**Background**

On vegetable farms, workers with knapsack sprayers walk through their own mist. An integrator equips these farms one site at a time and needs a battery-driven mobile robotic sprayer that one person drives by radio. Nozzles and settings change with each farm's crop.

**Goals**

- Carry 50 L of spray, enough for at least 15 minutes of continuous work.
- Wet leaves up to 1.5 m away on both sides. At 0.5 m from the machine, cover everything from the ground to 1.1 m high. The driver changes the aim on the move and can shut off either side.
- Work for 4 hours on a charge.
- Drive at 0.65 m/s or more, turn on the spot, and climb and park on soft slopes of 15°.
- Keep all wheels on the ground when one stands on a 90 mm ridge.
- Send a live picture and obey the radio at 200 m.

**Constraints**

- At most 1,350 mm long, 850 mm wide and 1,300 mm high, to pass between beds and through tunnel doors.
- At least 100 mm of ground clearance on level ground.
- At most 165 kg empty, for the farm's trailer ramp.
- Outdoors at up to 35 °C, in rain, mud and crop chemicals, and hosed down daily.
- A stop button must halt and hold the machine without relying on software.
- Nozzles have G1/8 threads. Tyres and bearings must be trade stock.
- 20 machines a year, at no more than €8,000 each in parts and labour.
- The maker is a sheet-metal and welding shop with a small machine shop. It can't pay for moulds or press tools, and two fitters assemble each machine.

---

## What a full tank asks of the wheels

I size the drive at the brief's limit: 165 kg plus 50 kg of liquid, 215 kg in all, or 527 N a wheel.

- **Climbing 15°:** 215 × 9.81 × sin 15° = 546 N. Soft soil, taken as 15% of the weight on the slope, adds about 305 N.
- **Turning on the spot:** with wheelbase and track nearly equal, each tyre's grip acts at about 45°. At a grip of 1, a side must push 2 × 0.71 × 527 = 748 N.

The turn decides the motors, not the hill.

## Four main choices

| Question | Options | Decision |
|---|---|---|
| Ridges | Rigid frame; sprung arms; two rockers | A rigid frame lifts a wheel on a 90 mm ridge. Springs keep contact but load the wheels unevenly. Rockers share the load without springs |
| Drive | Motor in each wheel; one gearmotor a side with chains | Wheel motors need four controllers, brakes and moving leads. With chains, the wheel that grips can use its side's whole torque |
| Mist | One blower level; two levels | From mid-height, one level must swing ±41° to cover ground to 1.1 m. Two levels stay within 27° |
| Tank | Over the battery; at one end | Over the battery, a full tank blocks service. At the front, it balances masts and battery |

Two gearmotors instead of four also serve the cost limit.

## Rockers that level the body

Each rocker turns on a 30 mm stub shaft, 100 mm above the axle line. Links join both rockers to a bar behind the battery bay, which holds the body at their mean pitch. With ±5° at each rocker, one wheel can rise 593 × sin 10° = 103 mm. Rubber buffers end the travel.

More travel would cost clearance: at 5° the rear tyre passes the lower blower by about 14 mm and the side panel by 15 mm.

Half the weight, 1,054 N, acts 170 mm outside the stub's socket. A side force of half that acts 293 mm below it. Together they give 334 N m, or 127 MPa in the 29.9 mm shaft. Normalised C45 yields at about 305, a factor of 2.4; the sharp shoulder at the socket still needs a fillet and a fatigue sum.

Bushes turned in the shop wouldn't be trade stock, so all are bought, flanged and lined with PTFE. Each rocker has two of 30 × 34 × 26 mm. The outer one bears about 6.0 kN, or 8 MPa, a small part of what such bushes take. The 14 mm between the bar's plates hold only one, of 16 × 18 × 12 mm, so the bar lug is 12 mm thick, and the bar rests on the bush's flange.

## One gearmotor for two wheels

A 40:1 gearmotor gives 54 N m rated and 108 N m peak at 75 rpm. Sprockets of 14 and 28 teeth halve the speed: π × 0.386 × 37.5 / 60 = 0.76 m/s.

Before chain losses, each gearmotor needs:

- **Soft 15° slope:** (546 + 305) × 0.193 / 4 = 41 N m, within the rating.
- **Spot turn:** 748 × 0.193 / 2 = 72 N m at a grip of 1. The rating covers grips to 0.75, and peak torque covers the rest.

If one wheel takes the full peak, its chain pulls 216 / 0.0567 = 3.8 kN. The 08B chain breaks at 17.8 kN. Each axle runs in two 6205 bearings, 65 mm apart between centres, behind a lip seal. Idler sprockets, set from outside the case, take up chain wear.

## Aiming the mist

Four ducts of 94 mm bore stand at heights of 239 and 875 mm. Each holds a 50 W fan motor and a nozzle, and tilts ±30° about a lengthwise axis.

The air's thrust passes through that axis, so the servo carries only imbalance and friction. Taking 1 kg at 30 mm, imbalance is 0.3 N m, against 1.2 N m rated. The shaft has two 6902 bearings, and a pin stops the blower just past its range.

Four nozzles use 4 × 0.75 = 3 L/min from a 5 L/min pump. A relief valve returns the surplus to the tank, and a valve for each side shuts off its pair.

## Pieces for a shop without moulds

| Pieces | Material | Process and what it asks |
|---|---|---|
| Chassis, chain cases, masts | S235, with S355 in the rocker plates, the cases' rims, flanges, ribs and webs, and the differential bar and its lug | Sawn or laser-cut, folded, welded; pivot seats bored after welding |
| Body tub, shell, arch | DC01, 1.5 mm | Laser-cut and folded; open U shapes close each other |
| Lid, panels, covers, blower brackets | 5052 | Laser-cut, folded where needed; unscrewed for service |
| Axles, stub shafts | C45 | Turned, then milled |
| Wheel hubs; bearing housings | 7075; 6061 | Turned from bar |
| Ducts, cones, grilles, blower boxes | PA12 | Powder-printed, lacquered to wash clean |
| Gaskets | Closed-cell foam | Cut flat |
| Manifold | Acetal | Sawn, drilled, tapped |

At 80 ducts a year, printing avoids a mould and forms saddle, lugs and hose passages in one piece. Tyres, rims, bushes, chains, gearmotors, tank, pump and all electronics but the control board are bought.

## Wires, hoses and stopping

A 48 V, 50 Ah battery stands low between the rockers. Work draws an estimated 500 W on average, so four hours take 2,000 of its 2,400 Wh.

Stop button and both brake-release switches are in series. Opening any of them cuts the current that holds the spring brakes off, disables both motor controllers, and drops contactor and spray valves. No software is involved. For all but the valves, a delay of 0.6 s is still to be added. The brakes hold 2 × 2 N m × 80 / 0.193 m = 1,658 N at the tyres.

Each gearmotor's lead hangs in a slack S that follows the rocker. Blower hoses and leads enter close to the aim axis. Liquid parts stay outside the electronics space, with pump and valves behind their own guard.

## Building and servicing it

The chassis is welded, bored and coated first. Rockers are built on the bench and plugged in, then come differential bar, wheels, pump, masts, panels, battery and electronics. Blowers and tank go on last. That two fitters can lift each group is to be tried.

With a wheel off, a hatch gives access to its chain. With the side box off, one pivot bolt frees the rocker from its stub, once link and lead are undone. The battery lifts out through the opening under the lid.

## Check against the brief

| Target | Verdict |
|---|---|
| 50 L, 15 min | 50 L met by the tank's rated volume. 15 min isn't shown: while surplus returns, the nozzles get the relief valve's 6 bar, so 50 / (3 × √1.2) = 15.2 min, less what the suction leaves. The valve must be set to 5 bar, for 50 / 3 = 16.7 min; to be tested |
| Ground to 1.1 m at 0.5 m | Met for aim: the centre lines reach from the ground to 0.875 + 0.64 × tan 30° = 1.24 m; wetting is to be tested |
| Aim on the move, sides shut separately | Met: a servo on each blower, a valve for each side |
| Mist to 1.5 m | To be tested |
| 4 h | Not shown: 4.8 h at the estimated mean draw, but mist and electronics take 24 × 16.1 = 386 W, and soft ground 0.15 × 2,109 × 0.65 = 206 W before losses. The share of pauses must be worked out, then tested; without enough, the battery must grow |
| 0.65 m/s | Met: 0.76 |
| Spot turn | Met for torque, with peak torque above a grip of 0.75; the chain case's strength is to be tested |
| Climb and park on 15° | Met for torque and brakes; grip to be tested |
| 90 mm ridge | Met: 103 |
| Picture and radio at 200 m | To be tested |
| 1,350 × 850 × 1,300 mm | Met: 1,210 with rockers tilted, 764 with blowers tilted, 1,147 |
| 100 mm clearance | Met unloaded: 112, under the rocker plates. Under load the tyres may squash by 12 at most, to be measured |
| 165 kg empty | Estimated at 130 to 150; to be weighed |
| 35 °C, rain, chemicals, washing | To be tested. The fan's filter cover is only IP54, and hosing asks for IPX5: it needs a hood against jets first |
| Stop without software | Met by the circuit for halting and holding; missed for doing so without rearing. The spring brakes have no ramp, so a stop while the empty robot backs down 15° is expected to rear it: at a grip of 0.6 they slow it by 0.6 × cos 15° − sin 15° = 0.32 g. A safety relay must take away the controllers' drive signal at once, and cut brakes, controllers and contactor 0.6 s later. Meanwhile the controllers ramp down at 0.13 g, at the cost of 0.23 m of travel; that they do so without a signal is to be checked. Should the ramp fail, the brakes still halt it, but only after 0.76 × 0.6 = 0.46 m at full speed, so rearing is still to be tested |
| G1/8 nozzles, stock tyres and bearings | Met, bushes included |
| €8,000 | Not costed, which must be done before release; two gearmotors, folded sheet and printed ducts serve it |

Four weak spots remain:

- A skid turn twists the open chain case. The estimate at peak torque is 229 MPa. S235 yields at 235, so the case's rims and flange are cut from S355, which leaves 355 / 229 = 1.55 against yield. This still needs a strain test first, which must also judge the welds for fatigue, where the stronger steel doesn't help. If they fall short, the flange must widen or the turning torque be limited.
- The empty robot is tail-heavy. On a 15° climb it is estimated to rear at 0.29 g, so the controllers take 0.6 s to reach full speed, or 0.13 g.
- On a 90 mm ridge, a lower blower aimed fully down can come within about 80 mm of the ground, so it must be levelled first.
- At peak, the 24 V converter is estimated to give 31 of its 33 A. That is too close for an estimate: the fans must start in turn, or a larger converter go in.

Open points, not yet in the model that follows:

- Delayed brakes: hold up the release. The relay's circuit, place and leads have to be worked out.
- Fan hood: keep jets off the filter cover without choking the fan.
- Stub shafts: add the fillet at the socket.

design.py (build123d, millimetres) builds the pieces and their assembly, and ends with product, the parts list, where each made piece names the folder of its shop programs. Its other words: bodies: what moves as one, the first standing still; joins: how the copies of a body hold; joints: a tree, each at 0 in the pose drawn; stops: copies that meet at the end of a range; loops: pins that close a linkage; couples: gears, screws, belts and cables; rolls: how it runs on the floor; cables: drawn only; order: each copy with the way it comes from, and how far; show: about six seconds of the product at work; slack: loose by nature, but captive; along: threaded on before the wire is fixed; carries: the load of its use; yearly: how many are made in a year; spec: the ratings, loads, sizes and flows of such a product; drives: what moves each axis; tools: tool points with their payload. Part 1 of 5:

FILE: design.py
"""Mobile robotic sprayer: a skid-steered rocker chassis, a 50 L tank and four tilting mist blowers.

x runs forward (to the tank), y to the left, z up. The origin is on the floor under the rocker pivots.
"""

from math import asin, atan, cos, degrees, radians, sin, tan

from build123d import *


SIDES = (1, -1)  # left, right
SKIN, PLATE = 1.5, 2  # body sheet, chassis sheet
TUBE, TUBE_WALL, TUBE_R = 25, 2, 3
CLEAR = {3: 3.4, 4: 4.5, 5: 5.5, 6: 6.6, 8: 9, 10: 10.5}  # clearance holes
CLINCH = {4: (5.4, 7.9, 2), 5: (6.4, 8.7, 2), 6: (8.7, 11, 4)}  # shank, body, height
HEXAGON = {5: (8, 3.5, 4.7), 6: (10, 4, 5.2), 8: (13, 5.3, 6.8), 10: (16, 6.4, 8.4), 12: (18, 7.5, 10.8), 16: (24, 10, 14.8)}  # flats, head, nut
SMALL_PILOT, LARGE_PILOT = 2.3, 2.7  # for 2.9 and 3.5 tapping screws
LOOM_HOLE, LEAD_HOLE = 25, 14  # for grommets
SLEEVES = {6: (12, 7), 8: (14, 9), "wide": (16, 13)}  # welded through a tube where a bolt would crush it; the wide ones let a rail float by 2.5 or more on its bolts
SLEEVE_HOLE = {d: outside + 0.2 for d, (outside, _) in SLEEVES.items()}

# Wheels: 3.50-8 tyres on 2.50-8 split rims
TYRE_D, TYRE_W, LUGS, LUG_H = 386, 92, 12, 15
AXLE_Z, HALF_BASE, WHEEL_Y = TYRE_D / 2, 296.5, 300
BEAD_D, RIM_D, RIM_W, RIM_T = 203, 232, 64, 2.5
STUD_CIRCLE, RIM_CIRCLE = 90, 145
RIM_WELL, STEM_D = [(BEAD_D / 2 - 15, 0), (BEAD_D / 2 - 5, 9)], 8  # the slope through which the tube's valve comes out

# Rocker. Its own X runs along it, Y up from the axle line, Z outward from the inner face of its plate.
CASE_Y, ROCKER_T, CASE_DEPTH, FLANGE_W = 200, 4, 50, 14
WINDOW_R, LOBE_ROOT_R = 60, 8  # every skid turn twists the case, so the window in its flange has round ends, through which the axle sprockets pass
CASE_R, CASE_FLAT, HUMP_X, HUMP_Y = 76, 32, 45, 145
PIVOT_UP, LINK_UP, ROCK = 100, 180, 5
PIVOT_Z, LINK_Z = AXLE_Z + PIVOT_UP, AXLE_Z + LINK_UP
CASE_END, CASE_TOP = HALF_BASE + CASE_R, HALF_BASE + CASE_FLAT
CASE_SLOPE = (HUMP_Y - CASE_R) / (CASE_TOP - HUMP_X)
UPPER_RIM = [(CASE_END, 0), (CASE_END, CASE_FLAT), (CASE_TOP, CASE_R), (HUMP_X, HUMP_Y), (-HUMP_X, HUMP_Y), (-CASE_TOP, CASE_R), (-CASE_END, CASE_FLAT), (-CASE_END, 0)]
LOWER_RIM = [(-CASE_END, 0), (-CASE_END, -CASE_FLAT), (-CASE_TOP, -CASE_R), (CASE_TOP, -CASE_R), (CASE_END, -CASE_FLAT), (CASE_END, 0)]
CASE_CORNERS = UPPER_RIM[1:-1] + LOWER_RIM[1:-1]
RIB_X, RIB_T, WEB_LOW, LOBE_X, LOBE_LOW = 58, 3, 48, 64, 60  # ribs outside and webs inside lead the wheels' tilting moment to the pivot boss
RIB = [(-64, 0), (130, 0), (130, 3), (88, 12), (50, 34), (20, 34), (-64, 6)]  # Y and height; low beside the pivot bolt, for a spanner
CASE_DRAINS = [s * 300 for s in SIDES]
COVER_SCREWS = [(0, 6.5 - CASE_R), (0, HUMP_Y - 7)] + [(s * x, y) for s in SIDES for x, y in [(CASE_END - 6.5, 0), (44, LOBE_LOW + 12), *[(x, y) for x in (80, 160, 240, 320) for y in (6.5 - CASE_R, CASE_R + (CASE_TOP - x) * CASE_SLOPE - 7)]]]
SPONGE_T, SPONGE_FITTED = 3, 2  # the gaskets of chain cases and blower boxes
GASKET_Z = -CASE_DEPTH - ROCKER_T - SPONGE_T
COVER_Z = -CASE_DEPTH - ROCKER_T - SPONGE_FITTED - PLATE
POD_X, POD_LOW, POD_HIGH, POD_OUT, POD_FLANGE = 68, -68, 195, 145, 20  # the black side box
POD_SCREW_X, POD_SCREW_Y = POD_X + 11, (POD_LOW + 25, POD_HIGH - 25)
SHELF, SHELF_LAP = (54, 60), 8  # half width and depth
MOTOR_AXIS, MOTOR_HEAD, OUTLET_Z, GLAND_D, GLAND_TOP, RELEASE_X, RELEASE_D = 90, 150, 40, 20, 200, 30, 6  # the gearmotor, its lead and its brake release
SHELF_Y = POD_HIGH - SKIN - 0.5
GEARBOX_L, GEARBOX_SPIGOT = 130, 66  # the drive sprocket passes through the spigot's hole
CHAIN_WAY, CHAIN_WAY_LAP, CHAIN_WAYS = (66, 84), 14, [(s * 190, -12) for s in SIDES]  # openings behind the wheels
CHAIN_WAY_SCREWS = [(s * (CHAIN_WAY[0] + CHAIN_WAY_LAP) / 2, t * (CHAIN_WAY[1] + CHAIN_WAY_LAP) / 2) for s in SIDES for t in SIDES]

# Axle unit on two 6205 bearings, along the rocker's Z
SEAT_D, BEARING_D, BEARING_W, COLLAR_D, SLIP = 25, 52, 15, 32, 0.02
SHAFT_SEAT, HOUSING_SEAT = SEAT_D + 0.01, BEARING_D - 0.02  # k5 and M7
INNER_BEARING, OUTER_BEARING, SEAL_Z, SEAL_D, SEAL_W = -7, 58, 78, 35, 7
SEAL_LEAD = [(COLLAR_D, OUTER_BEARING + BEARING_W), (SEAL_D, SEAL_Z - 1)]  # DIN 3760 lead-in, 21 degrees; it leaves the bearing its DIN 5418 shoulder
RELIEF = (SEAT_D - 0.4, INNER_BEARING + BEARING_W + 1, OUTER_BEARING - 1)  # between the bearing seats
SPIGOT_D, BOLT_CIRCLE, HOUSING_D, HOUSING_FLANGE, HOUSING_END = 62, 86, 104, 16, 86
SPROCKET_Z, SPROCKET_W = -39, 28
WHEEL_Z = WHEEL_Y - CASE_Y
HUB_D, HUB_FLANGE, HUB_BOSS, HUB_W = 116, 10, 50, 30
HUB_Z = WHEEL_Z - RIM_T - HUB_FLANGE
KEY_W, KEY_H, KEY_L, KEY_SUNK, KEY_TOP = 8, 7, 25, 4, 15.8  # DIN 6885 A 8 x 7
KEYS_Z = (SPROCKET_Z + SPROCKET_W / 2 + 1, HUB_Z + HUB_W / 2)
AXLE_IN, AXLE_OUT, END_THREAD = SPROCKET_Z + 0.5, HUB_Z + HUB_W - 0.5, 20
AXLE = [(SEAT_D - SLIP, AXLE_IN), (SEAT_D - SLIP, INNER_BEARING - 2), (SHAFT_SEAT, INNER_BEARING - 1), (SHAFT_SEAT, OUTER_BEARING + BEARING_W), *SEAL_LEAD, (SEAL_D, HUB_Z), (SEAT_D - SLIP, HUB_Z), (SEAT_D - SLIP, AXLE_OUT)]
HOUSING = [(SPIGOT_D, INNER_BEARING - 1), (SPIGOT_D, ROCKER_T), (HOUSING_D, ROCKER_T), (HOUSING_D, HOUSING_FLANGE), (64, HOUSING_FLANGE), (64, HOUSING_END)]
HOUSING_BORE = [(HOUSING_SEAT, INNER_BEARING - 1), (HOUSING_SEAT, INNER_BEARING + BEARING_W), (46, INNER_BEARING + BEARING_W), (46, OUTER_BEARING), (HOUSING_SEAT, OUTER_BEARING), (HOUSING_SEAT, HOUSING_END)]
HUB = [(HUB_D, 0), (HUB_D, HUB_FLANGE), (HUB_BOSS, HUB_FLANGE), (HUB_BOSS, HUB_W)]
SPACER = (COLLAR_D, SEAT_D + 0.2, OUTER_BEARING - INNER_BEARING - BEARING_W)  # outside, bore, length
SPROCKET_RING = (COLLAR_D, SEAT_D + 0.2, INNER_BEARING - SPROCKET_Z - SPROCKET_W)
END_CAP = (34, CLEAR[10], 8)  # under a bolt of class 10.9 at 55 N m, it clamps hub or sprocket with 30 kN

# Chains: ISO 606 08B; 68 links leave 1.2 of slack
PITCH, ROLLER_D, TOOTH_W, LINK_H, CHAIN_W, LINKS = 12.7, 8.5, 7.2, 11.8, 16.6, 68
SMALL_TEETH, LARGE_TEETH, SNUBBER_TEETH = 14, 28, 16
SMALL_R, LARGE_R, SNUBBER_R = (PITCH / 2 / sin(radians(180 / n)) for n in (SMALL_TEETH, LARGE_TEETH, SNUBBER_TEETH))
CHAIN_ROWS = (SPROCKET_Z + TOOTH_W / 2, SPROCKET_Z + SPROCKET_W - TOOTH_W / 2)
SNUBBER_X, SNUBBER_HIGH, SNUBBER_Y, SNUBBER_LOW = 121, 73, 62, 18  # clear of the chain, set for a new one, and for one that is 2.3% longer
SNUBBER_BORE, SNUBBER_RING, SNUBBER_W = 17, 40, 12  # the idler sprocket's bearing, 6203
SNUBBER_NECK, SNUBBER_FOOT, SNUBBER_FOOT_T, SNUBBER_NOSE, SNUBBER_THREAD = 22, 40, 5, 3, 19
SNUBBER_CLIP = (16.2, 1.1)  # groove for DIN 471, 17 x 1
TONGUE_D, TONGUE_FLATS, TONGUE_L, TONGUE_PLAY = 24, 16, ROCKER_T + PLATE - 0.5, 0.4
SLIDER_W, SLIDER_HALF, SLIDER_TAB = 32, SNUBBER_HIGH - SNUBBER_LOW + TONGUE_D / 2 + 4, 22

# Rocker pivot, greased through a nipple between its bushes
STUB_D, STUB_THREAD, RUNNING, PRESS = 30, 20, 0.1, 0.06
BOSS_D, BUSH_D, BOSS_IN, BOSS_OUT, BUSH_FLANGE, BUSH_L = 48, 34, -62, 12, 2, 24
BOSS_WELD = 4  # leg of the fillet round the boss
BOSS_WAY = BOSS_D + 2 * BOSS_WELD + 4  # gasket and cover clear it
NIPPLE_Z, NIPPLE_L = (BOSS_IN + BOSS_OUT) / 2, 28
CROSS_D, CROSS_HALF, STUB_DEPTH, LOCK_Y, LOCK_FLAT, LOCK_W = 42, 130, 85, 80, 19.5, 24
STUB_IN, STUB_OUT = CROSS_HALF - STUB_DEPTH - CASE_Y, BOSS_OUT + BUSH_FLANGE + 0.2
DOWEL_D, DOWEL_Y, FORK_W, FORK_L, FORK_MOUTH = 6, 52, 6.1, 12, 4  # a fork in the stub's end finds the dowel, and lines the lock bolt's thread up
STUB = [(STUB_D - RUNNING, STUB_IN), (STUB_D - RUNNING, CROSS_HALF - CASE_Y), (CROSS_D, CROSS_HALF - CASE_Y), (CROSS_D, BOSS_IN - BUSH_FLANGE - 0.1), (STUB_D - RUNNING, BOSS_IN - BUSH_FLANGE - 0.1), (STUB_D - RUNNING, STUB_OUT)]
BUSH = [(42, -BUSH_FLANGE), (42, 0), (BUSH_D + PRESS, 0), (BUSH_D + PRESS, BUSH_L)]

# Rocker stops: at the end of the travel, the upper rim meets a buffer above each axle
BUFFER_X, BUFFER_Y, BUFFER_D, BUFFER_H, BUFFER_STUD, STOP_TOP, DRAIN_D = 300, 162.5, 25, 15, 20, 468, 5
RIM_LEAN = degrees(atan(CASE_SLOPE))
RIM_FROM_PIVOT = CASE_TOP * sin(radians(RIM_LEAN)) + (CASE_R - PIVOT_UP) * cos(radians(RIM_LEAN)) + PLATE / 2
BUFFER_Z = PIVOT_Z + round((RIM_FROM_PIVOT - (BUFFER_X - BUFFER_D / 2) * sin(radians(RIM_LEAN - ROCK))) / cos(radians(RIM_LEAN - ROCK)), 1)
BUFFERS = [(x * BUFFER_X, s * BUFFER_Y) for s in SIDES for x in (-1, 1)]

# Differential
BAR_X, BAR_HALF, BAR_T, BAR_R, BAR_END_R = -416, 188, 5, 20, 13
BALL_W, ROD_END_L, LINK_D, LINK_GAP = 14, 48, 16, 33  # ISO 12240-4 rod ends, M10
LUG_T, LUG_BORE, LUG_PRESS, SLEEVE_D = 12, 18, 0.04, 16
LUG_TOP = BALL_W / 2 - 1.1  # above the bar's middle; the upper plate rests on the bush's flange
BAR_BUSH = [(24, -1), (24, 0), (LUG_BORE + LUG_PRESS, 0), (LUG_BORE + LUG_PRESS, 11)]
BAR_SLEEVE = (SLEEVE_D - RUNNING, 10.2, BALL_W)
LINK_SPACER = (16, 10.2, CASE_Y - BAR_HALF - BALL_W / 2)

# Chassis and body
BAY_REAR, BAY_Y, BAY_LOW = -390, 125, 170
BODY_REAR, BODY_FRONT, BODY_Y, FLOOR_Z, DECK_Z, SKIRT_Z = -426.5, 135, 292.5, 475, 620, 404
FLOOR_TOP, FRAME_Z, FRAME_Y = FLOOR_Z + SKIN, FLOOR_Z - TUBE / 2, BODY_Y + TUBE / 2
SILL_REAR, SILL_FRONT = BODY_REAR + SKIN + TUBE, 445
POST_X, POST_CAP, FOOT_BOLTS = -422.5, 8, (447, 515)
HATCHWAY, WELL = (-378, 55, 268), (-386, 25, 122)  # openings in deck and floor: rear, front, half width
LID_REAR, LID_FRONT, LID_Y, LID_TOP = -404, 80, 290, 640
LID_TAB, LID_SCREWS = (18, 26), [(x, s * 245) for x in (LID_REAR - 10, LID_FRONT + 10) for s in SIDES]  # the screws draw the lid down until its tabs meet the deck
LID_BAR, LID_BAR_T, LID_PLAY, LID_GAP, FOAM_T = 15, 3, 4, 3.5, 5  # the upstand squeezes the lid's foam by 30%
PANEL_TOP, PANEL_LOW, PANEL_KNEE, PANEL_GAP = 614, 441, -300, 2.5
PANEL_STUDS = [(x, z) for x in (-370, 25) for z in (495, 590)]
PANEL_SLOT, GAUGE_AT, GAUGE_HOLE = (-24, 515, 72, 2.5), (-233, 538), (18, 48)
COOLER_Y, COOLER_Z, COOLER, COOLER_T, COOLER_HOLES = -222, 560, 120, 25, 105
FILTER_D, FILTER_T, GRID_T = 114, 6, 2.5  # the fan blows in through a mat, and keeps the bay above the outside's pressure
VENT_Y, VENT_Z, HOOD, HOOD_Z = 130, 565, (134, 110, 14), 555  # the air leaves through slots under a hood that is open below
GLAND_Y, GLAND_Z, HOSE_Y, HOSE_Z = 242, 489, 215, 430  # hose holes
ISOLATOR_Y, CHARGE_Y, SWITCH_Z, SWITCH_D = 165, 100, 565, 22
PUMP_LOOM, MOTOR_SOCKET, MOTOR_SOCKET_IN, MOTOR_SOCKET_OUT = (100, -8, 380), (-170, 270), 14, 45

# Arch
ARCH_REAR, ARCH_LOW, ARCH_TOP, SHOULDER_Z, ARMPIT_Z, SOFFIT_Z = 55, 434, 1012, 797, 785, 920
ARCH_X, ARCH_IN, ARCH_OUT = (ARCH_REAR + BODY_FRONT) / 2, BODY_Y + TUBE, BODY_Y + TUBE + 22
ARCH_OUTSIDE = [(ARCH_OUT, ARCH_LOW), (ARCH_OUT, SHOULDER_Z), (ARCH_OUT + SHOULDER_Z - ARCH_TOP, ARCH_TOP)]
ARCH_INSIDE = [(ARCH_IN, ARCH_LOW), (ARCH_IN, ARMPIT_Z), (ARCH_IN + ARMPIT_Z - SOFFIT_Z, SOFFIT_Z)]
STAY, STAY_Z = 40, 585
AERIAL_X, AERIAL_Y, AERIAL_Z, AERIAL_TOP, AERIAL_CAP = 85, 318, 855, 1147, 8
CAMERA_Z, CAMERA_D, STOP_Y = 970, 24, 150
ARCH_HATCH, HATCH_SCREW_Y = (48, 130), 76

# Masts
MAST, MAST_X, MAST_LOW, MAST_L = 30, -678, 175, 800
MAST_FRONT, RAIL_FRONT, RAIL_Z, ARM_Z, FOOT_T = MAST_X + MAST / 2, 168, 679.5, 481, 4
RAIL_BOLTS, NUT_PLATE_T = (ARCH_X - 18, ARCH_X + 18), 6
GUSSET, MAST_PLATE_T, MAST_PLATE = (50, 65), 3, (98, 738, 934)
TEE_X, FOOT_SLOT = -540, 13
TIE_Z, TIE_W, TIE_T = 580, 4.8, 1.2

# Blower box. Its own Z runs forward along the aim axis, X across the robot, Y away from the glands.
BOX_W, BOX_H, BOX_D, BOX_WALL, BOX_FRONT, BOX_BOLTS, AIM_UP = 105, 185, 60, 3, 5, 165, 35
BOX_Y, UPPER_BOX, LOWER_BOX = FRAME_Y - MAST / 2 - BOX_W / 2, (-618, 840), (MAST_X, 274)
BOX_LID_SCREWS = [(s * x, y) for s in SIDES for x, row in ((47, (-61, 0, 61)), (35, (-87, 87))) for y in row]
BOX_LAND, BOX_COLLAR = 12, 6  # the gasket's seat and the lid's stops
BOX_DRAIN_D, BOX_DRAINS = 3, [(s * 44, t * 16) for s in SIDES for t in SIDES]  # on both sides of the lower tunnel
BOX_GLANDS, BOX_GLAND_Z, AIM, AIMED = (-22, 0, 22), -17, 30, (2, 3, -6, 1)
BOX_SLEEVE, FAN_SOCKET_IN, FAN_SOCKET_OUT = (10, 7, BOX_W), 10, 34
AIM_D, AIM_BEARING_D, AIM_BEARING_W, AIM_BEARINGS = 15, 28, 7, (20, 31)  # 6902
AIM_NOSE, AIM_END, AIM_FACE, AIM_PILOT, AIM_SCREW, AIM_SLOT, BLOWER_T = 38, 12, 44, 10, 13, 5, 3
AIM_SHAFT = [(AIM_D + 0.01, AIM_END), (AIM_D + 0.01, AIM_NOSE), (19, AIM_NOSE), (19, AIM_NOSE + 1), (36, AIM_NOSE + 1), (36, AIM_FACE), (AIM_PILOT, AIM_FACE), (AIM_PILOT, AIM_FACE + 2.5)]
AIM_SPIGOT, AIM_FLANGE_D, AIM_CIRCLE, AIM_SEAT = 34, 54, 45, AIM_BEARING_D - 0.02
AIM_HOUSING = [(AIM_SPIGOT, AIM_BEARINGS[0] - 1), (AIM_SPIGOT, BOX_D / 2), (AIM_FLANGE_D, BOX_D / 2), (AIM_FLANGE_D, AIM_NOSE)]
AIM_PIN, AIM_STOP = (5, 16), AIM + 3  # a pin in the housing meets the ends of a slot in the bracket
AIM_BORE = [(AIM_SEAT, AIM_BEARINGS[0] - 1), (AIM_SEAT, AIM_BEARINGS[0] + AIM_BEARING_W), (24, AIM_BEARINGS[0] + AIM_BEARING_W), (24, AIM_BEARINGS[1]), (AIM_SEAT, AIM_BEARINGS[1]), (AIM_SEAT, AIM_NOSE)]
RING_CORD, RING_GROOVE = 1.5, (32, 25.9, 28)  # O-ring 32 x 1.5, squeezed by 23%
CLIP_GROOVE = (14.3, AIM_BEARINGS[0] - 1.1, AIM_BEARINGS[0])  # DIN 471, 15 x 1
AIM_SPACER = (19, AIM_D + 0.2, AIM_BEARINGS[1] - AIM_BEARINGS[0] - AIM_BEARING_W)
SERVO_LUG, SERVO_SEAT, DRIVER_Y, DRIVER_LUG, DRIVER_SEAT = 22, 4, -30, 32, 22

# Blower. Its own Z runs with the air, X forward.
DUCT_OUT, DUCT_D, DUCT_BORE, INLET_Z, DUCT_END = 110, 100, 94, -56, 66
CONE_Z, MOUTH_Z, CONE_D, MOUTH_D, CONE_SCREW_Z = 48, 134, 114, 107, 58
SADDLE, EAR_Y, EAR_Z, EAR_BOLT = (-24, 35), 86, 2, (73, 18)
FOOT_X = AIM_FACE + BLOWER_T - DUCT_OUT
MOTOR_D, MOTOR_Z, MOTOR_L, MOTOR_HOLES, MOTOR_PILOT, IMPELLER_Z, BLADES = 36, -11, 30, 25, 12, -18, 7
SPIDER_T, SPIDER_ARM, SPIDER_CIRCLE, SPIDER_ANGLES, SPIDER_LUG = 3, 6, 84, (0, 120, 240), (8, 15)
GRILLE_SCREWS, GRILLE_RIBS, GRILLE_RINGS, RING_PITCH, RING_W, GRILLE_RIB = (135, 315), (45, 135), 7, 5.6, 1.5, 2.5
GRILLE_T, GRILLE_SEAT, RING_DEPTH, RING_STEP = 11, 96, 2.5, 0.7  # ribs of full depth, and rings that deepen with their span
NOZZLE_Z, NOZZLE_SCREW_Z, NOZZLE_HALF = 98, 85, 50
NOZZLE_TAIL, NOZZLE_SOCKET, NOZZLE_SEAL = 8, 9, (8.5, 5, 3)  # the nozzle's tail squeezes the seal to 2.5
HOSE_WAY, LEAD_WAY, LEAD_WAY_D = [(-57, 0, 9), (0, 0, 56)], [(-57, 15, 9), (-28, 15, 36)], 13  # slanting through the duct's wall, behind the saddle; the motor's plug passes

# Tank and liquid circuit
TANK_REAR, TANK_L, TANK_W, TANK_H, TANK_R, TANK_WALL = 160, 305, 566, 308, 26, 3
TANK_X, TRAY_Z = TANK_REAR + TANK_L / 2, FLOOR_Z + TUBE
TANK_Z = TRAY_Z + PLATE
TANK_TOP = TANK_Z + TANK_H
BEARER_X, BEARER_HALF, TRAY_STUD_Y, TRAY_H, TRAY_TAB = 118, 230, 210, 50, 90  # bearers and studs
NECK_D, NECK_H, CAP_D, VENT_D, PORT_D, PORT_Y, STRAP_Y, STRAP_W = 160, 20, 190, 50, 40, 212, 172, 20
DOME_D, DOME_H = 246, 5  # the swelling on which the neck stands
WAIST, WAIST_DEPTH = [(68, 34), (68, 62), (42, 108), (42, 192), (70, 240), (70, 276)], 9  # half of the recess in each end
G12, G12_PITCH, COCK_X, COCK_BOSS, COCK_PLUG, COCK_END = 20.96, 1.814, 50, 14, -26, -66  # the drain, G1/2
SUCTION_ANGLE = 207  # the hose leaves across the left strap
RETURN_ANGLE, PUSH_FIT = 45, 10  # the return enters the tank's cap from behind; a hose goes 10 into its socket
PUMP_Y, PUMP_Z, PUMP_HOLES = 60, 270, [(s * 31, z) for s in SIDES for z in (-37, 37)]
MANIFOLD, MANIFOLD_Y, MANIFOLD_Z, GALLERY_Z = (30, 116, 45), -38, 200, 24
GALLERY_D, GALLERY_L, RELIEF_DEEP, PORT_DEEP, SENSOR_DEEP, PLUG_DEEP = 10, 74, 23, (11, 17), (10, 13), (10, 13)  # depths of thread and core hole
PORTS, G14, G14_CORE, G14_PITCH, MANIFOLD_SCREWS = (42, 14, -14, -42), 13.16, 11.8, 1.337, [(s * 21, 8) for s in SIDES]  # G1/4
BRANCH_X, BRANCH_FLOOR, BRANCH_Z = 9, 18, 40  # the sockets of the inlet tee
GUARD_Y, GUARD_D, GUARD_Z, GUARD_SCREWS = 101, 90, (185, 400), [(s * 113, z) for s in SIDES for z in (210, 375)]

# Electrics
BATTERY, BATTERY_X, PAD_T, CLAMP_Y, CLAMP_W, CLAMP_T, CLAMP_PAD = (340, 238, 296), -205, 3, 162, 40, 8, 8
BATTERY_Z = BAY_LOW + PLATE + PAD_T
CARRIER, CARRIER_T, MOUNT_H = (-350, 70, 255), 3, 15
CARRIER_TOP, MOUNTS = FLOOR_TOP + MOUNT_H + CARRIER_T, [(x, s * 238) for x in (-336, 42) for s in SIDES]
UNITS = {  # case length, width and height; plugs on its top; where it stands, and its turn
    "Fuse holder": ((70, 30, 25), [(-25, 0), (25, 0)], [(-290, 152, 0)]),
    "Charge fuse": ((70, 30, 25), [(-25, 0), (25, 0)], [(-290, -152, 0)]),
    "Logic fuse": ((40, 16, 20), [(-12, 0), (12, 0)], [(-290, 179, 0)]),
    "Contactor": ((56, 56, 50), [(-16, -12), (16, -12), (0, 16)], [(-268, 218, 0)]),
    "Motor controller": ((130, 95, 40), [(-50, -20), (-50, 20), (10, 25), (10, -25), (50, 0)], [(-85, 195, 0), (-85, -195, 0)]),
    "Converter": ((130, 72, 45), [(-45, -18), (-45, 18), (45, 0)], [(-252, -216, 0)]),
    "Logic converter": ((44, 50, 30), [(-12, -14), (-12, 14), (12, 0)], [(-200, 217, 90)]),
    "Video computer": ((90, 60, 30), [(-30, 0), (30, 0), (0, 15), (0, -15)], [(28, 155, 90)]),
    "Control radio": ((70, 50, 25), [(20, 0), (-20, 0)], [(28, -150, 90)]),
}
UNIT_LUG, PLUG_H = 7, 8
BOARD, BOARD_X, STANDOFF_H = (170, 85, 1.6), 22, 12
BOARD_Z, BOARD_HOLES = CARRIER_TOP - CARRIER_T + STANDOFF_H, [(x, y) for x in (-80, 0, 80) for y in (-37, 37)]
SOCKETS = {
    "supply": (14, 33), "pump": (-14, 33), "left upper": (62, 33), "left lower": (36, 33), "right upper": (-62, 33), "right lower": (-36, 33),
    "cooling fan": (-68, -35), "stop": (-55, -35), "contactor": (-42, -35), "right valve": (-29, -35), "left valve": (-16, -35),
    "flow": (15, -35), "pressure": (31, -35), "right drive": (47, -35), "left drive": (65, -35), "radio": (-78, 0), "computer": (78, 0), "logic": (-76, -21),
    "right brake": (45, -19), "left brake": (63, -19), "battery": (56, 0),
}


# ---------------------------------------------------------------- drawing aids

def block(x0, x1, y0, y1, z0, z1, mode=Mode.ADD):
    with Locations(((x0 + x1) / 2, (y0 + y1) / 2, (z0 + z1) / 2)):
        Box(abs(x1 - x0), abs(y1 - y0), abs(z1 - z0), mode=mode)


def rod(d, start, end, mode=Mode.ADD):
    way = Vector(end) - Vector(start)
    with Locations(Plane(start, z_dir=way)):
        Cylinder(d / 2, way.length, align=(Align.CENTER, Align.CENTER, Align.MIN), mode=mode)


def bore(d, start, end):
    rod(d, start, end, Mode.SUBTRACT)


def disc(d, z0, z1, mode=Mode.ADD):
    rod(d, (0, 0, z0), (0, 0, z1), mode)


def polar(r, angle):
    return r * cos(radians(angle)), r * sin(radians(angle))


def circle_of(d, angles=(45, 135, 225, 315)):
    return [polar(d / 2, a) for a in angles]


def through(d, z0, z1):
    """A plain round, as (diameter, z) corners."""
    return [(d, z0), (d, z1)]


def half_section(outside, inside=None):
    """The section of a round piece, from the (diameter, z) corners of its outside and its bore."""
    inside = inside or through(0, outside[0][1], outside[-1][1])
    with BuildSketch(Plane.XZ) as section:
        Polygon(*[(d / 2, z) for d, z in outside + inside[::-1]], align=None)
    return section.sketch


def lead_in(profile, size, way=-1):
    """The profile with a chamfer at both ends: way is -1 on an outside, 1 in a bore."""
    (d0, z0), (d1, z1) = profile[0], profile[-1]
    return [(d0 + 2 * way * size, z0), (d0, z0 + size), *profile[1:-1], (d1, z1 - size), (d1 + 2 * way * size, z1)]


def drilled(d, depth, at, way):
    """A blind hole that ends in the drill's point."""
    with BuildPart() as drill:
        revolve(half_section([(d, 0), (d, depth), (0, depth + 0.3 * d)], [(0, 0)]), Axis.Z)
    add(Plane(at, z_dir=way) * drill.part, mode=Mode.SUBTRACT)


def tapped(d, pitch, at, way, depth, core=None):
    """A blind tapped hole: the thread, and the core hole three pitches deeper."""
    bore(d, at, Vector(at) + Vector(way) * depth)
    drilled(round(d - pitch, 1), core or depth + 3 * pitch, at, way)


def beside(path, gap, closed=False):
    """The polyline that runs gap to the left of path."""
    points = [Vector(p) for p in path]
    normals = [Vector(0, 0, 1).cross(b - a).normalized() for a, b in zip(points, points[1:] + points[:1])]
    pairs = zip(normals[-1:] + normals[:-1], normals) if closed else zip(normals[:1] + normals[:-1], normals[:-1] + normals[-2:-1])
    return [p + (m + n) * (gap / (1 + m.dot(n))) for p, (m, n) in zip(points, pairs)]


def folded(path, t, plane=Plane.XY):
    """The edge of a sheet t thick that lies to the left of path, bent with an inside radius of t."""
    near, far = [Vector(p) for p in path], beside(path, t)
    with BuildSketch(plane) as edge:
        Polygon(*near, *far[::-1], align=None)
        for k in range(1, len(path) - 1):
            turns_left = (near[k] - near[k - 1]).cross(near[k + 1] - near[k]).Z > 0
            for corner, radius in ((near[k], 2 * t if turns_left else t), (far[k], t if turns_left else 2 * t)):
                fillet(edge.vertices().sort_by_distance(corner)[0], radius)
    return edge.sketch


def rounded(corners, radius, plane=Plane.XY):
    with BuildSketch(plane) as outline:
        Polygon(*corners, align=None)
        fillet(outline.vertices(), radius)
    return outline.sketch


def tube_section(size, plane=Plane.XY):
    with BuildSketch(plane) as section:
        RectangleRounded(size, size, TUBE_R)
        RectangleRounded(size - 2 * TUBE_WALL, size - 2 * TUBE_WALL, TUBE_R - TUBE_WALL, mode=Mode.SUBTRACT)
    return section.sketch


def square_tube(length, size=TUBE):
    with BuildPart() as tube:
        extrude(tube_section(size), length)
    return tube.part


def sleeve(outside, inside, length, edge=0.0):
    with BuildPart() as ring:
        faces = through(outside, 0, length), through(inside, 0, length)
        revolve(half_section(lead_in(faces[0], edge), lead_in(faces[1], edge, 1)) if edge else half_section(*faces), Axis.Z)
    return ring.part


def both_sides(half):
    """A symmetric path from its right half."""
    return half + [(-u, v) for u, v in half[::-1]]


# ---------------------------------------------------------------- chassis and body (wrap, tub and shell are drawn about the robot's own origin)

def make_sill():
    return square_tube(SILL_FRONT - SILL_REAR)


def make_cross_tube():
    return square_tube(2 * BODY_Y)


def make_outrigger():
    return square_tube(ARCH_IN - BAY_Y - TUBE)


def make_arch_stay():
    """Ties an arch leg to the body, and is the way of its cables."""
    return square_tube(TUBE, STAY)


def make_tank_bearer():
    with BuildPart() as bearer:
        extrude(tube_section(TUBE), BEARER_HALF, both=True)
        for s in SIDES:
            bore(SLEEVE_HOLE[6], (-TUBE, 0, s * TRAY_STUD_Y), (TUBE, 0, s * TRAY_STUD_Y))
    return bearer.part


def make_post():
    with BuildPart() as post:
        extrude(tube_section(TUBE), RAIL_Z - TUBE / 2 - POST_CAP - SKIRT_Z)
        for z in FOOT_BOLTS:
            bore(SLEEVE_HOLE[8], (-TUBE, 0, z - SKIRT_Z), (TUBE, 0, z - SKIRT_Z))
    return post.part


def make_bearer_sleeve():
    return sleeve(*SLEEVES[6], TUBE)


def make_post_sleeve():
    return sleeve(*SLEEVES[8], TUBE)


def make_rail_sleeve():
    return sleeve(*SLEEVES["wide"], TUBE)


def make_post_cap():
    with BuildPart() as cap:
        with BuildSketch():
            RectangleRounded(TUBE, TUBE, TUBE_R)
        extrude(amount=POST_CAP)
        Hole(8 / 2)
    return cap.part


def make_bay_side():
    """Its origin is on the rocker pivot."""
    low, high = BAY_LOW - PIVOT_Z, FLOOR_Z - PIVOT_Z
    with BuildPart() as side:
        with BuildSketch() as outline:
            Polygon((BAY_REAR, low), (BODY_FRONT, low), (BODY_FRONT, high), (BAY_REAR, high), align=None)
            fillet(outline.vertices().group_by(Axis.Y)[0], 2 * PLATE)
            Circle(CROSS_D / 2 + 0.15, mode=Mode.SUBTRACT)
        extrude(amount=PLATE)
    return side.part


def make_bay_web():
    """Stands across the bay under the pivot tube, and takes the wheels' side loads to the floor. Water passes its corners, and the reamer runs out under each dowel."""
    half, low, high = BAY_Y - PLATE, BAY_LOW + PLATE - PIVOT_Z, -CROSS_D / 2
    with BuildPart() as web:
        with BuildSketch():
            Polygon(*both_sides([(half - 12, low), (half, low + 12), (half, high - 6), (half - 6, high)]), align=None)
            with Locations((0, (low + high) / 2)), GridLocations(76, 0, 3, 1):
                Circle(24, mode=Mode.SUBTRACT)
            with Locations(*[(s * DOWEL_Y, high) for s in SIDES]):
                Circle(9, mode=Mode.SUBTRACT)
        extrude(amount=PLATE / 2, both=True)
    return web.part


WET_SCREWS = [(PUMP_Y + y, PUMP_Z + z) for y, z in PUMP_HOLES] + [(MANIFOLD_Y + y, MANIFOLD_Z + z) for y, z in MANIFOLD_SCREWS] + GUARD_SCREWS


def make_bay_wrap():
    """Rear wall, floor and front wall of the battery bay. Pump and manifold hang on the front wall."""
    with BuildPart() as wrap:
        extrude(folded([(BAY_REAR, FLOOR_Z), (BAY_REAR, BAY_LOW), (BODY_FRONT, BAY_LOW), (BODY_FRONT, FLOOR_Z)], PLATE, Plane.XZ), BAY_Y - PLATE, both=True)
        with BuildSketch(Plane.YZ.offset(BODY_FRONT)):
            with Locations(*WET_SCREWS):
                Circle(CLINCH[5][0] / 2)
            with Locations(PUMP_LOOM[1:]):
                Circle(LOOM_HOLE / 2)
        extrude(amount=-PLATE, mode=Mode.SUBTRACT)
        for s in SIDES:  # drains
            bore(8, (50, s * 90, BAY_LOW), (50, s * 90, BAY_LOW + PLATE))
    return wrap.part


def make_pivot_tube():
    """One bore, finished in the welded chassis, takes both stub shafts. It has flats for their lock bolts and holes for their dowels."""
    with BuildPart() as tube:
        revolve(half_section(lead_in(through(CROSS_D, -CROSS_HALF, CROSS_HALF), 0.5), lead_in(through(STUB_D, -CROSS_HALF, CROSS_HALF), 1, 1)), Axis.Z)
        for s in SIDES:
            block(LOCK_FLAT, CROSS_D, -CROSS_D, CROSS_D, s * LOCK_Y - LOCK_W / 2, s * LOCK_Y + LOCK_W / 2, Mode.SUBTRACT)
            bore(CLEAR[10], (0, 0, s * LOCK_Y), (CROSS_D, 0, s * LOCK_Y))
            bore(DOWEL_D, (-CROSS_D, 0, s * DOWEL_Y), (CROSS_D, 0, s * DOWEL_Y))
    return tube.part


def make_bar_lug():
    """A rib across the bay's rear wall that carries the differential bar."""
    wall, half = BAY_REAR - BAR_X, BAY_Y - 3
    with BuildPart() as lug:
        with BuildSketch():
            Polygon((wall, -half), (wall, half), (wall - 14, half), (-14, 14), (-14, -14), (wall - 14, -half), align=None)
            Circle(BAR_R + 2)
        extrude(amount=LUG_T)
        Hole(LUG_BORE / 2)
    return lug.part


STOP_LOW = BUFFER_Z + BUFFER_H + POST_CAP


def make_stop_post():
    """Hangs from a sill and carries a buffer. It drains just above its cap."""
    with BuildPart() as post:
        extrude(tube_section(TUBE), STOP_TOP - STOP_LOW)
        bore(DRAIN_D, (0, 0, DRAIN_D + 1), (TUBE, 0, DRAIN_D + 1))
    return post.part


def opening(rear, front, half, radius=8):
    return [(rear, -half), (front, -half), (front, half), (rear, half)], radius


FLOOR_NUTS = MOUNTS + [(BATTERY_X, s * CLAMP_Y) for s in SIDES]
MOTOR_HOLES_AT = [(MOTOR_SOCKET[0], s * MOTOR_SOCKET[1]) for s in SIDES]


def make_body_tub():
    """Floor and side walls."""
    rear, front, top = BODY_REAR + SKIN, BODY_FRONT - SKIN, DECK_Z - SKIN
    with BuildPart() as tub:
        extrude(folded([(-BODY_Y, top), (-BODY_Y, FLOOR_Z), (BODY_Y, FLOOR_Z), (BODY_Y, top)], SKIN, Plane.YZ.offset(rear)), front - rear, dir=(1, 0, 0))
        fillet(tub.edges().filter_by(Axis.Y).group_by(Axis.Z)[-1], SKIN + 0.5)
        extrude(rounded(*opening(*WELL, 4), Plane.XY.offset(FLOOR_Z)), SKIN, both=True, mode=Mode.SUBTRACT)
        with BuildSketch(Plane.XY.offset(FLOOR_Z)):
            with Locations(*FLOOR_NUTS):
                Circle(CLINCH[5][0] / 2)
            with Locations(PUMP_LOOM[:2]):
                Circle(LOOM_HOLE / 2)
            with Locations(*MOTOR_HOLES_AT):
                Circle(LOOM_HOLE / 2 + 0.15)
        extrude(amount=SKIN, mode=Mode.SUBTRACT)
        with BuildSketch(Plane.XZ):
            with Locations(*PANEL_STUDS):
                Circle(CLEAR[5] / 2)
            with Locations((ARCH_X, STAY_Z)):
                Circle(LOOM_HOLE / 2)
        extrude(amount=BODY_Y, both=True, mode=Mode.SUBTRACT)
        bore(LEAD_HOLE, (GAUGE_AT[0], 0, GAUGE_AT[1]), (GAUGE_AT[0], -BODY_Y, GAUGE_AT[1]))
    return tub.part


COOLER_SCREWS = [(COOLER_Y + s * COOLER_HOLES / 2, COOLER_Z + t * COOLER_HOLES / 2) for s in SIDES for t in SIDES]


def make_body_shell():
    """Rear wall, deck and front wall."""
    with BuildPart() as shell:
        extrude(folded([(BODY_FRONT, FLOOR_Z), (BODY_FRONT, DECK_Z), (BODY_REAR, DECK_Z), (BODY_REAR, SKIRT_Z)], SKIN, Plane.XZ), BODY_Y, both=True)
        extrude(rounded(*opening(*HATCHWAY), Plane.XY.offset(DECK_Z)), SKIN, both=True, mode=Mode.SUBTRACT)
        with BuildSketch(Plane.YZ.offset(BODY_REAR)):
            with Locations((COOLER_Y, COOLER_Z)):
                Circle(50)
            with Locations(*COOLER_SCREWS):
                Circle(LARGE_PILOT / 2)
            with Locations(*[(s * GLAND_Y, GLAND_Z) for s in SIDES]):
                Circle(16.3 / 2)
            with Locations(*[(s * HOSE_Y, HOSE_Z) for s in SIDES]):
                Circle(LEAD_HOLE / 2)
            with Locations((ISOLATOR_Y, SWITCH_Z), (CHARGE_Y, SWITCH_Z)):
                Circle(SWITCH_D / 2 + 0.15)
        extrude(amount=SKIN, mode=Mode.SUBTRACT)
        for x, y in LID_SCREWS:
            bore(CLINCH[5][0], (x, y, DECK_Z), (x, y, DECK_Z - SKIN))
        with BuildSketch(Plane.YZ.offset(BODY_FRONT)):
            with Locations((VENT_Y, VENT_Z)), GridLocations(10, 0, 12, 1):
                SlotOverall(70, 4, rotation=90)
        extrude(amount=-SKIN, mode=Mode.SUBTRACT)
    return shell.part


def make_vent_hood():
    """Its origin is in the middle of its face. The corners are welded shut."""
    x, y, depth = HOOD[0] / 2, HOOD[1] / 2, HOOD[2]
    with BuildPart() as hood:
        extrude(folded(both_sides([(x, -depth), (x, 0)]), SKIN, Plane.XZ.offset(y)), 2 * (y - SKIN), dir=(0, 1, 0))
        extrude(folded([(y, -depth), (y, 0), (0, 0)], SKIN, Plane.YZ), x - 2 * SKIN, both=True)
        block(-x, x, y - SKIN, y, -depth, -2 * SKIN)
    return hood.part


LID_BAR_HALF, LID_HALF = 277, (LID_FRONT - LID_REAR) / 2
LID_X, LID_BAR_X = (LID_REAR + LID_FRONT) / 2, LID_HALF - SKIN - LID_PLAY


def make_lid_bar():
    """One end of the upstand round the deck's opening."""
    with BuildPart() as bar:
        block(0, LID_BAR_T, 0, LID_BAR, -LID_BAR_HALF, LID_BAR_HALF)
    return bar.part


def make_side_bar():
    """One side of that upstand."""
    with BuildPart() as bar:
        Box(LID_BAR_T, LID_BAR, 2 * (LID_BAR_X - LID_BAR_T))
    return bar.part


def make_lid():
    """Its origin is in the middle of its top."""
    half, low = LID_HALF, DECK_Z + LID_GAP - LID_TOP
    with BuildPart() as lid:
        extrude(folded(both_sides([(half, low), (half, 0)]), SKIN, Plane.XZ), LID_Y - 2 * SKIN, both=True)
        extrude(folded(both_sides([(LID_Y, low), (LID_Y, 0)]), SKIN, Plane.YZ), half - 2 * SKIN, both=True)
        for s in SIDES:
            block(-half, half, s * LID_Y, s * (LID_Y - SKIN), low, -2 * SKIN)  # the side skirts close the corners
        for x, y in LID_SCREWS:
            s, seat = (1 if x > LID_X else -1), DECK_Z + SKIN - LID_TOP
            extrude(folded([(s * (half + LID_TAB[0]), seat), (s * half, seat), (s * half, low + 2)][::s], SKIN, Plane.XZ.offset(-y)), LID_TAB[1] / 2, both=True)
            bore(7, (x - LID_X, y, seat - SKIN), (x - LID_X, y, seat))
    return lid.part


def make_lid_gasket():
    with BuildPart() as gasket:
        with BuildSketch():
            RectangleRounded(2 * (LID_HALF - 2 * SKIN), 2 * (LID_BAR_HALF + 4), 2)
            RectangleRounded(2 * (LID_BAR_X - LID_BAR_T - 6), 2 * (LID_BAR_HALF - LID_BAR_T - 4), 2, mode=Mode.SUBTRACT)
        extrude(amount=FOAM_T)
    return gasket.part


def make_left_panel():
    """Its outer face lies on y = 0."""
    rear, front = POST_X + TUBE / 2 + PANEL_GAP, ARCH_REAR - PANEL_GAP
    with BuildPart() as panel:
        extrude(folded([(0, SKIRT_Z), (0, PANEL_TOP), (0.5 - TUBE, PANEL_TOP)], SKIN, Plane.YZ.offset(rear)), front - rear, dir=(1, 0, 0))
        with BuildSketch(Plane.XZ):
            Polygon((rear, SKIRT_Z), (front, SKIRT_Z), (front, PANEL_LOW), (PANEL_KNEE, PANEL_LOW), align=None)
            with Locations(PANEL_SLOT[:2]):
                SlotOverall(*PANEL_SLOT[2:])
            with Locations(*PANEL_STUDS):
                Circle(5 / 2)
        extrude(amount=SKIN, mode=Mode.SUBTRACT)
    return panel.part


def make_right_panel():
    with BuildPart() as panel:
        add(mirror(make_left_panel(), Plane.XZ, mode=Mode.PRIVATE))
        with BuildSketch(Plane.XZ), Locations(GAUGE_AT):
            RectangleRounded(*GAUGE_HOLE, 1)
        extrude(amount=-SKIN, mode=Mode.SUBTRACT)
    return panel.part


# ---------------------------------------------------------------- arch

def shoulder(y):
    """The height of the arch's sloping outside at y."""
    return SHOULDER_Z + ARCH_OUT - abs(y)


def make_arch_face():
    with BuildPart() as face:
        with BuildSketch() as outline:
            Polygon(*both_sides(ARCH_OUTSIDE), *both_sides(ARCH_INSIDE)[::-1], align=None)
            for corners, radius in ((ARCH_OUTSIDE, 2 * SKIN), (ARCH_INSIDE, SKIN)):
                for corner in both_sides(corners)[1:-1]:
                    fillet(outline.vertices().sort_by_distance(corner)[0], radius)
            with Locations((0, CAMERA_Z)):
                Circle(CAMERA_D / 2 + 0.15, mode=Mode.SUBTRACT)
        extrude(amount=SKIN)
    return face.part


STRAP_HALF = (BODY_FRONT - ARCH_REAR) / 2 - SKIN


def make_outer_strap():
    with BuildPart() as strap:
        extrude(folded(both_sides(ARCH_OUTSIDE), SKIN, Plane.YZ), STRAP_HALF, both=True)
        for x, y, d in ((0, STOP_Y, SWITCH_D + 0.3), (AERIAL_X - ARCH_X, AERIAL_Y, 20), (AERIAL_X - ARCH_X, -AERIAL_Y, 20)):
            on, out = Vector(x, y, shoulder(y)), Vector(0, y / abs(y), 1) * 3
            bore(d, on - out, on + out)
    return strap.part


def make_inner_strap():
    with BuildPart() as strap:
        extrude(folded(both_sides(ARCH_INSIDE)[::-1], SKIN, Plane.YZ), STRAP_HALF, both=True)
        with BuildSketch(Plane.XZ):
            with Locations((0, STAY_Z)):
                Circle(LOOM_HOLE / 2 + 3)
            with Locations(*[(x - ARCH_X, RAIL_Z) for x in RAIL_BOLTS]):
                Circle(CLEAR[6] / 2)
        extrude(amount=ARCH_OUT, both=True, mode=Mode.SUBTRACT)
        with BuildSketch(Plane.XY.offset(SOFFIT_Z)):
            RectangleRounded(*ARCH_HATCH, 6)
            with GridLocations(0, 2 * HATCH_SCREW_Y, 1, 2):
                Circle(LARGE_PILOT / 2)
        extrude(amount=SKIN, mode=Mode.SUBTRACT)
    return strap.part


def bolt_plate(thickness, hole):
    """A plate with a hole for each of a rail's two bolts."""
    with BuildPart() as plate:
        with BuildSketch():
            RectangleRounded(RAIL_BOLTS[1] - RAIL_BOLTS[0] + 24, 22, 4)
            with Locations(*[(x - ARCH_X, 0) for x in RAIL_BOLTS]):
                Circle(hole / 2, mode=Mode.SUBTRACT)
        extrude(amount=thickness)
    return plate.part


def make_nut_plate():
    """Welded inside a leg before the arch is closed. It carries the rail bolts' threads, and backs the strap under the rail's sleeves"""
    return bolt_plate(NUT_PLATE_T, 6)


def make_arch_hatch():
    with BuildPart() as hatch:
        with BuildSketch():
            RectangleRounded(ARCH_HATCH[0] + 16, 2 * HATCH_SCREW_Y + 18, 6)
            with GridLocations(0, 2 * HATCH_SCREW_Y, 1, 2):
                Circle(2, mode=Mode.SUBTRACT)
        extrude(amount=SKIN)
    return hatch.part


AERIAL_POD_L = AERIAL_Z - AERIAL_CAP - shoulder(AERIAL_Y)


def make_antenna_pod():
    """A stub of tube, mitred to the shoulder."""
    with BuildPart() as pod:
        extrude(tube_section(STAY, Plane.XY.offset(-STAY)), STAY + AERIAL_POD_L)
        split(bisect_by=Plane((0, 0, 0), z_dir=(1, 0, 1)))
    return pod.part


def make_pod_cap():
    with BuildPart() as cap:
        with BuildSketch():
            RectangleRounded(STAY, STAY, TUBE_R)
        extrude(amount=AERIAL_CAP)
        Hole(16 / 2)
    return cap.part


# ---------------------------------------------------------------- rockers and wheel drives

def case_outline(grow, plane=Plane.XY):
    """The chain case's outline, grown from the middle of its rim."""
    return rounded(beside(CASE_CORNERS, -grow, closed=True), 1.5 * PLATE + grow, plane)

def make_rocker_plate():
    """Carries both axle housings, the gearmotor, the pivot boss and, on its tower, the link."""
    with BuildPart() as plate:
        with BuildSketch():
            add(case_outline(5))
            with Locations((0, POD_HIGH / 2)):
                RectangleRounded(2 * (POD_X + POD_FLANGE), POD_HIGH, 4)
            for x, spigot, hole in ((-HALF_BASE, SPIGOT_D, CLEAR[8]), (0, GEARBOX_SPIGOT, CLINCH[6][0]), (HALF_BASE, SPIGOT_D, CLEAR[8])):
                with Locations((x, 0)):
                    Circle(spigot / 2 + 0.1, mode=Mode.SUBTRACT)
                    with Locations(*circle_of(BOLT_CIRCLE)):
                        Circle(hole / 2, mode=Mode.SUBTRACT)
            with Locations(*CHAIN_WAYS):
                RectangleRounded(*CHAIN_WAY, 15, mode=Mode.SUBTRACT)
            with Locations((0, PIVOT_UP)):
                Circle(BOSS_D / 2 + 0.15, mode=Mode.SUBTRACT)
            with Locations(*[(s * SNUBBER_X, (SNUBBER_HIGH + SNUBBER_LOW) / 2) for s in SIDES]):
                RectangleRounded(TONGUE_FLATS + TONGUE_PLAY, SNUBBER_HIGH - SNUBBER_LOW + TONGUE_D + TONGUE_PLAY, 3, mode=Mode.SUBTRACT)
        extrude(amount=ROCKER_T)
        with Locations((0, LINK_UP)):
            Hole(10.2 / 2)
        with Locations(*[(s * POD_SCREW_X, y) for s in SIDES for y in POD_SCREW_Y]):
            Hole(4 / 2)
        with Locations(*CHAIN_WAYS), Locations(*CHAIN_WAY_SCREWS):
            Hole(4 / 2)
    return plate.part


def make_rocker_rib():
    """Stands on the plate beside the gearmotor."""
    with BuildPart() as rib:
        with BuildSketch():
            Polygon(*RIB, align=None)
        extrude(amount=RIB_T / 2, both=True)
    return rib.part


def make_case_web():
    """Behind a rib and above the chain, it joins plate, upper rim and flange."""
    top = round(CASE_R + (CASE_TOP - RIB_X - RIB_T / 2) * CASE_SLOPE - PLATE / 2 / cos(radians(RIM_LEAN)), 1)
    with BuildPart() as web:
        with BuildSketch():
            Polygon((WEB_LOW - 4, 0), (WEB_LOW, -6), (LOBE_LOW, -CASE_DEPTH), (top - 5, -CASE_DEPTH), (top, 5 - CASE_DEPTH), (top, -5), (top - 5, 0), align=None)
        extrude(amount=RIB_T / 2, both=True)
    return web.part


def make_gland_shelf():
    """Roofs the gearmotor and stiffens the tower at the link. Gland and brake release slide into its notches, so that side box and motor come off with the lead whole."""
    with BuildPart() as shelf:
        with BuildSketch() as outline:
            Rectangle(2 * SHELF[0], SHELF[1], align=(Align.CENTER, Align.MIN))
            fillet(outline.vertices().group_by(Axis.Y)[-1], 6)
            for x, d in ((0, GLAND_D + 2), (RELEASE_X, RELEASE_D + 2)):
                with Locations((x, OUTLET_Z - ROCKER_T + SHELF[1] / 2)):
                    SlotCenterToCenter(SHELF[1], d, rotation=90, mode=Mode.SUBTRACT)
        extrude(amount=PLATE)
    return shelf.part


def hatch_outline():
    with BuildSketch() as outline:
        RectangleRounded(CHAIN_WAY[0] + 2 * CHAIN_WAY_LAP, CHAIN_WAY[1] + 2 * CHAIN_WAY_LAP, 8)
        with Locations(*CHAIN_WAY_SCREWS):
            Circle(CLEAR[4] / 2, mode=Mode.SUBTRACT)
    return outline.sketch


def make_chain_hatch():
    """With the wheel off, the chain is oiled, tried for slack and parted through it."""
    with BuildPart() as hatch:
        extrude(hatch_outline(), PLATE)
    return hatch.part


def make_hatch_gasket():
    with BuildPart() as gasket:
        with BuildSketch():
            add(hatch_outline())
            RectangleRounded(*CHAIN_WAY, 15, mode=Mode.SUBTRACT)
        extrude(amount=SPONGE_T)
    return gasket.part


def case_rim(path, d, holes):
    with BuildPart() as rim:
        extrude(folded(beside(path, -PLATE / 2), PLATE), CASE_DEPTH, dir=(0, 0, -1))
        for x, y in holes:
            bore(d, (x, y - PLATE, NIPPLE_Z), (x, y + PLATE, NIPPLE_Z))
    return rim.part


def make_upper_rim():
    return case_rim(UPPER_RIM, 8, [(0, HUMP_Y)])


def make_lower_rim():
    return case_rim(LOWER_RIM, 8, [(x, -CASE_R) for x in CASE_DRAINS])


def case_joint(boss_hole):
    """The face on which the cover seals: a band round the case, with a lobe round the pivot boss."""
    with BuildSketch() as joint:
        add(case_outline(PLATE / 2))
        add(rounded(beside(CASE_CORNERS, FLANGE_W, closed=True), WINDOW_R), mode=Mode.SUBTRACT)
        add(rounded(both_sides([(LOBE_X, LOBE_LOW), (LOBE_X, HUMP_Y - 8)]), 4))
        fillet([joint.vertices().sort_by_distance((s * LOBE_X, HUMP_Y - FLANGE_W))[0] for s in SIDES], LOBE_ROOT_R)
        with Locations((0, PIVOT_UP)):
            Circle(boss_hole / 2, mode=Mode.SUBTRACT)
    return joint.sketch


def make_case_flange():
    """Its lobe holds the inner end of the pivot boss. The boss stands proud of it, and one fillet runs all round on the open, outer side."""
    with BuildPart() as flange:
        extrude(case_joint(BOSS_D + 0.3), ROCKER_T)
        with Locations(*COVER_SCREWS):
            Hole(4 / 2)
    return flange.part


def make_case_gasket():
    with BuildPart() as gasket:
        extrude(case_joint(BOSS_WAY), SPONGE_T)
        with Locations(*COVER_SCREWS):
            Hole(CLEAR[4] / 2)
    return gasket.part


def make_chain_cover():
    with BuildPart() as cover:
        with BuildSketch():
            add(case_outline(PLATE / 2))
            with Locations((0, PIVOT_UP)):
                Circle(BOSS_WAY / 2, mode=Mode.SUBTRACT)
            with Locations(*COVER_SCREWS):
                Circle(CLEAR[4] / 2, mode=Mode.SUBTRACT)
        extrude(amount=PLATE)
    return cover.part


def make_side_box():
    """Top, outer face and bottom of the box round the gearmotor."""
    with BuildPart() as box:
        extrude(folded([(POD_HIGH, ROCKER_T), (POD_HIGH, POD_OUT), (POD_LOW, POD_OUT), (POD_LOW, ROCKER_T)], SKIN, Plane.YZ), POD_X - SKIN, both=True)
        half, reach = SHELF[0] - SHELF_LAP, ROCKER_T + SHELF[1] - SHELF_LAP
        extrude(rounded([(-half, -reach), (half, -reach), (half, reach), (-half, reach)], 6, Plane.XZ.offset(-POD_HIGH)), SKIN, both=True, mode=Mode.SUBTRACT)  # round gland and brake release
        bore(6, (0, POD_LOW, 25), (0, POD_LOW + SKIN, 25))  # drain
    return box.part


def make_box_cheek():
    """Its origin is halfway up, on the rocker plate."""
    with BuildPart() as cheek:
        extrude(folded([(POD_X - SKIN, POD_OUT - ROCKER_T), (POD_X - SKIN, 0), (POD_X + POD_FLANGE, 0)], SKIN, Plane.XZ), (POD_HIGH - POD_LOW) / 2, both=True)
        fillet(cheek.edges().filter_by(Axis.X).group_by(Axis.Z)[-1], 2 * SKIN)
        with Locations(*[(POD_SCREW_X, y - (POD_HIGH + POD_LOW) / 2) for y in POD_SCREW_Y]):
            Hole(CLEAR[4] / 2)
    return cheek.part


def make_pivot_boss():
    with BuildPart() as boss:
        revolve(half_section(lead_in(through(BOSS_D, BOSS_IN, BOSS_OUT), 0.5), lead_in(through(BUSH_D, BOSS_IN, BOSS_OUT), 1, 1)), Axis.Z)
        bore(6, (0, 0, NIPPLE_Z), (0, BOSS_D, NIPPLE_Z))
    return boss.part
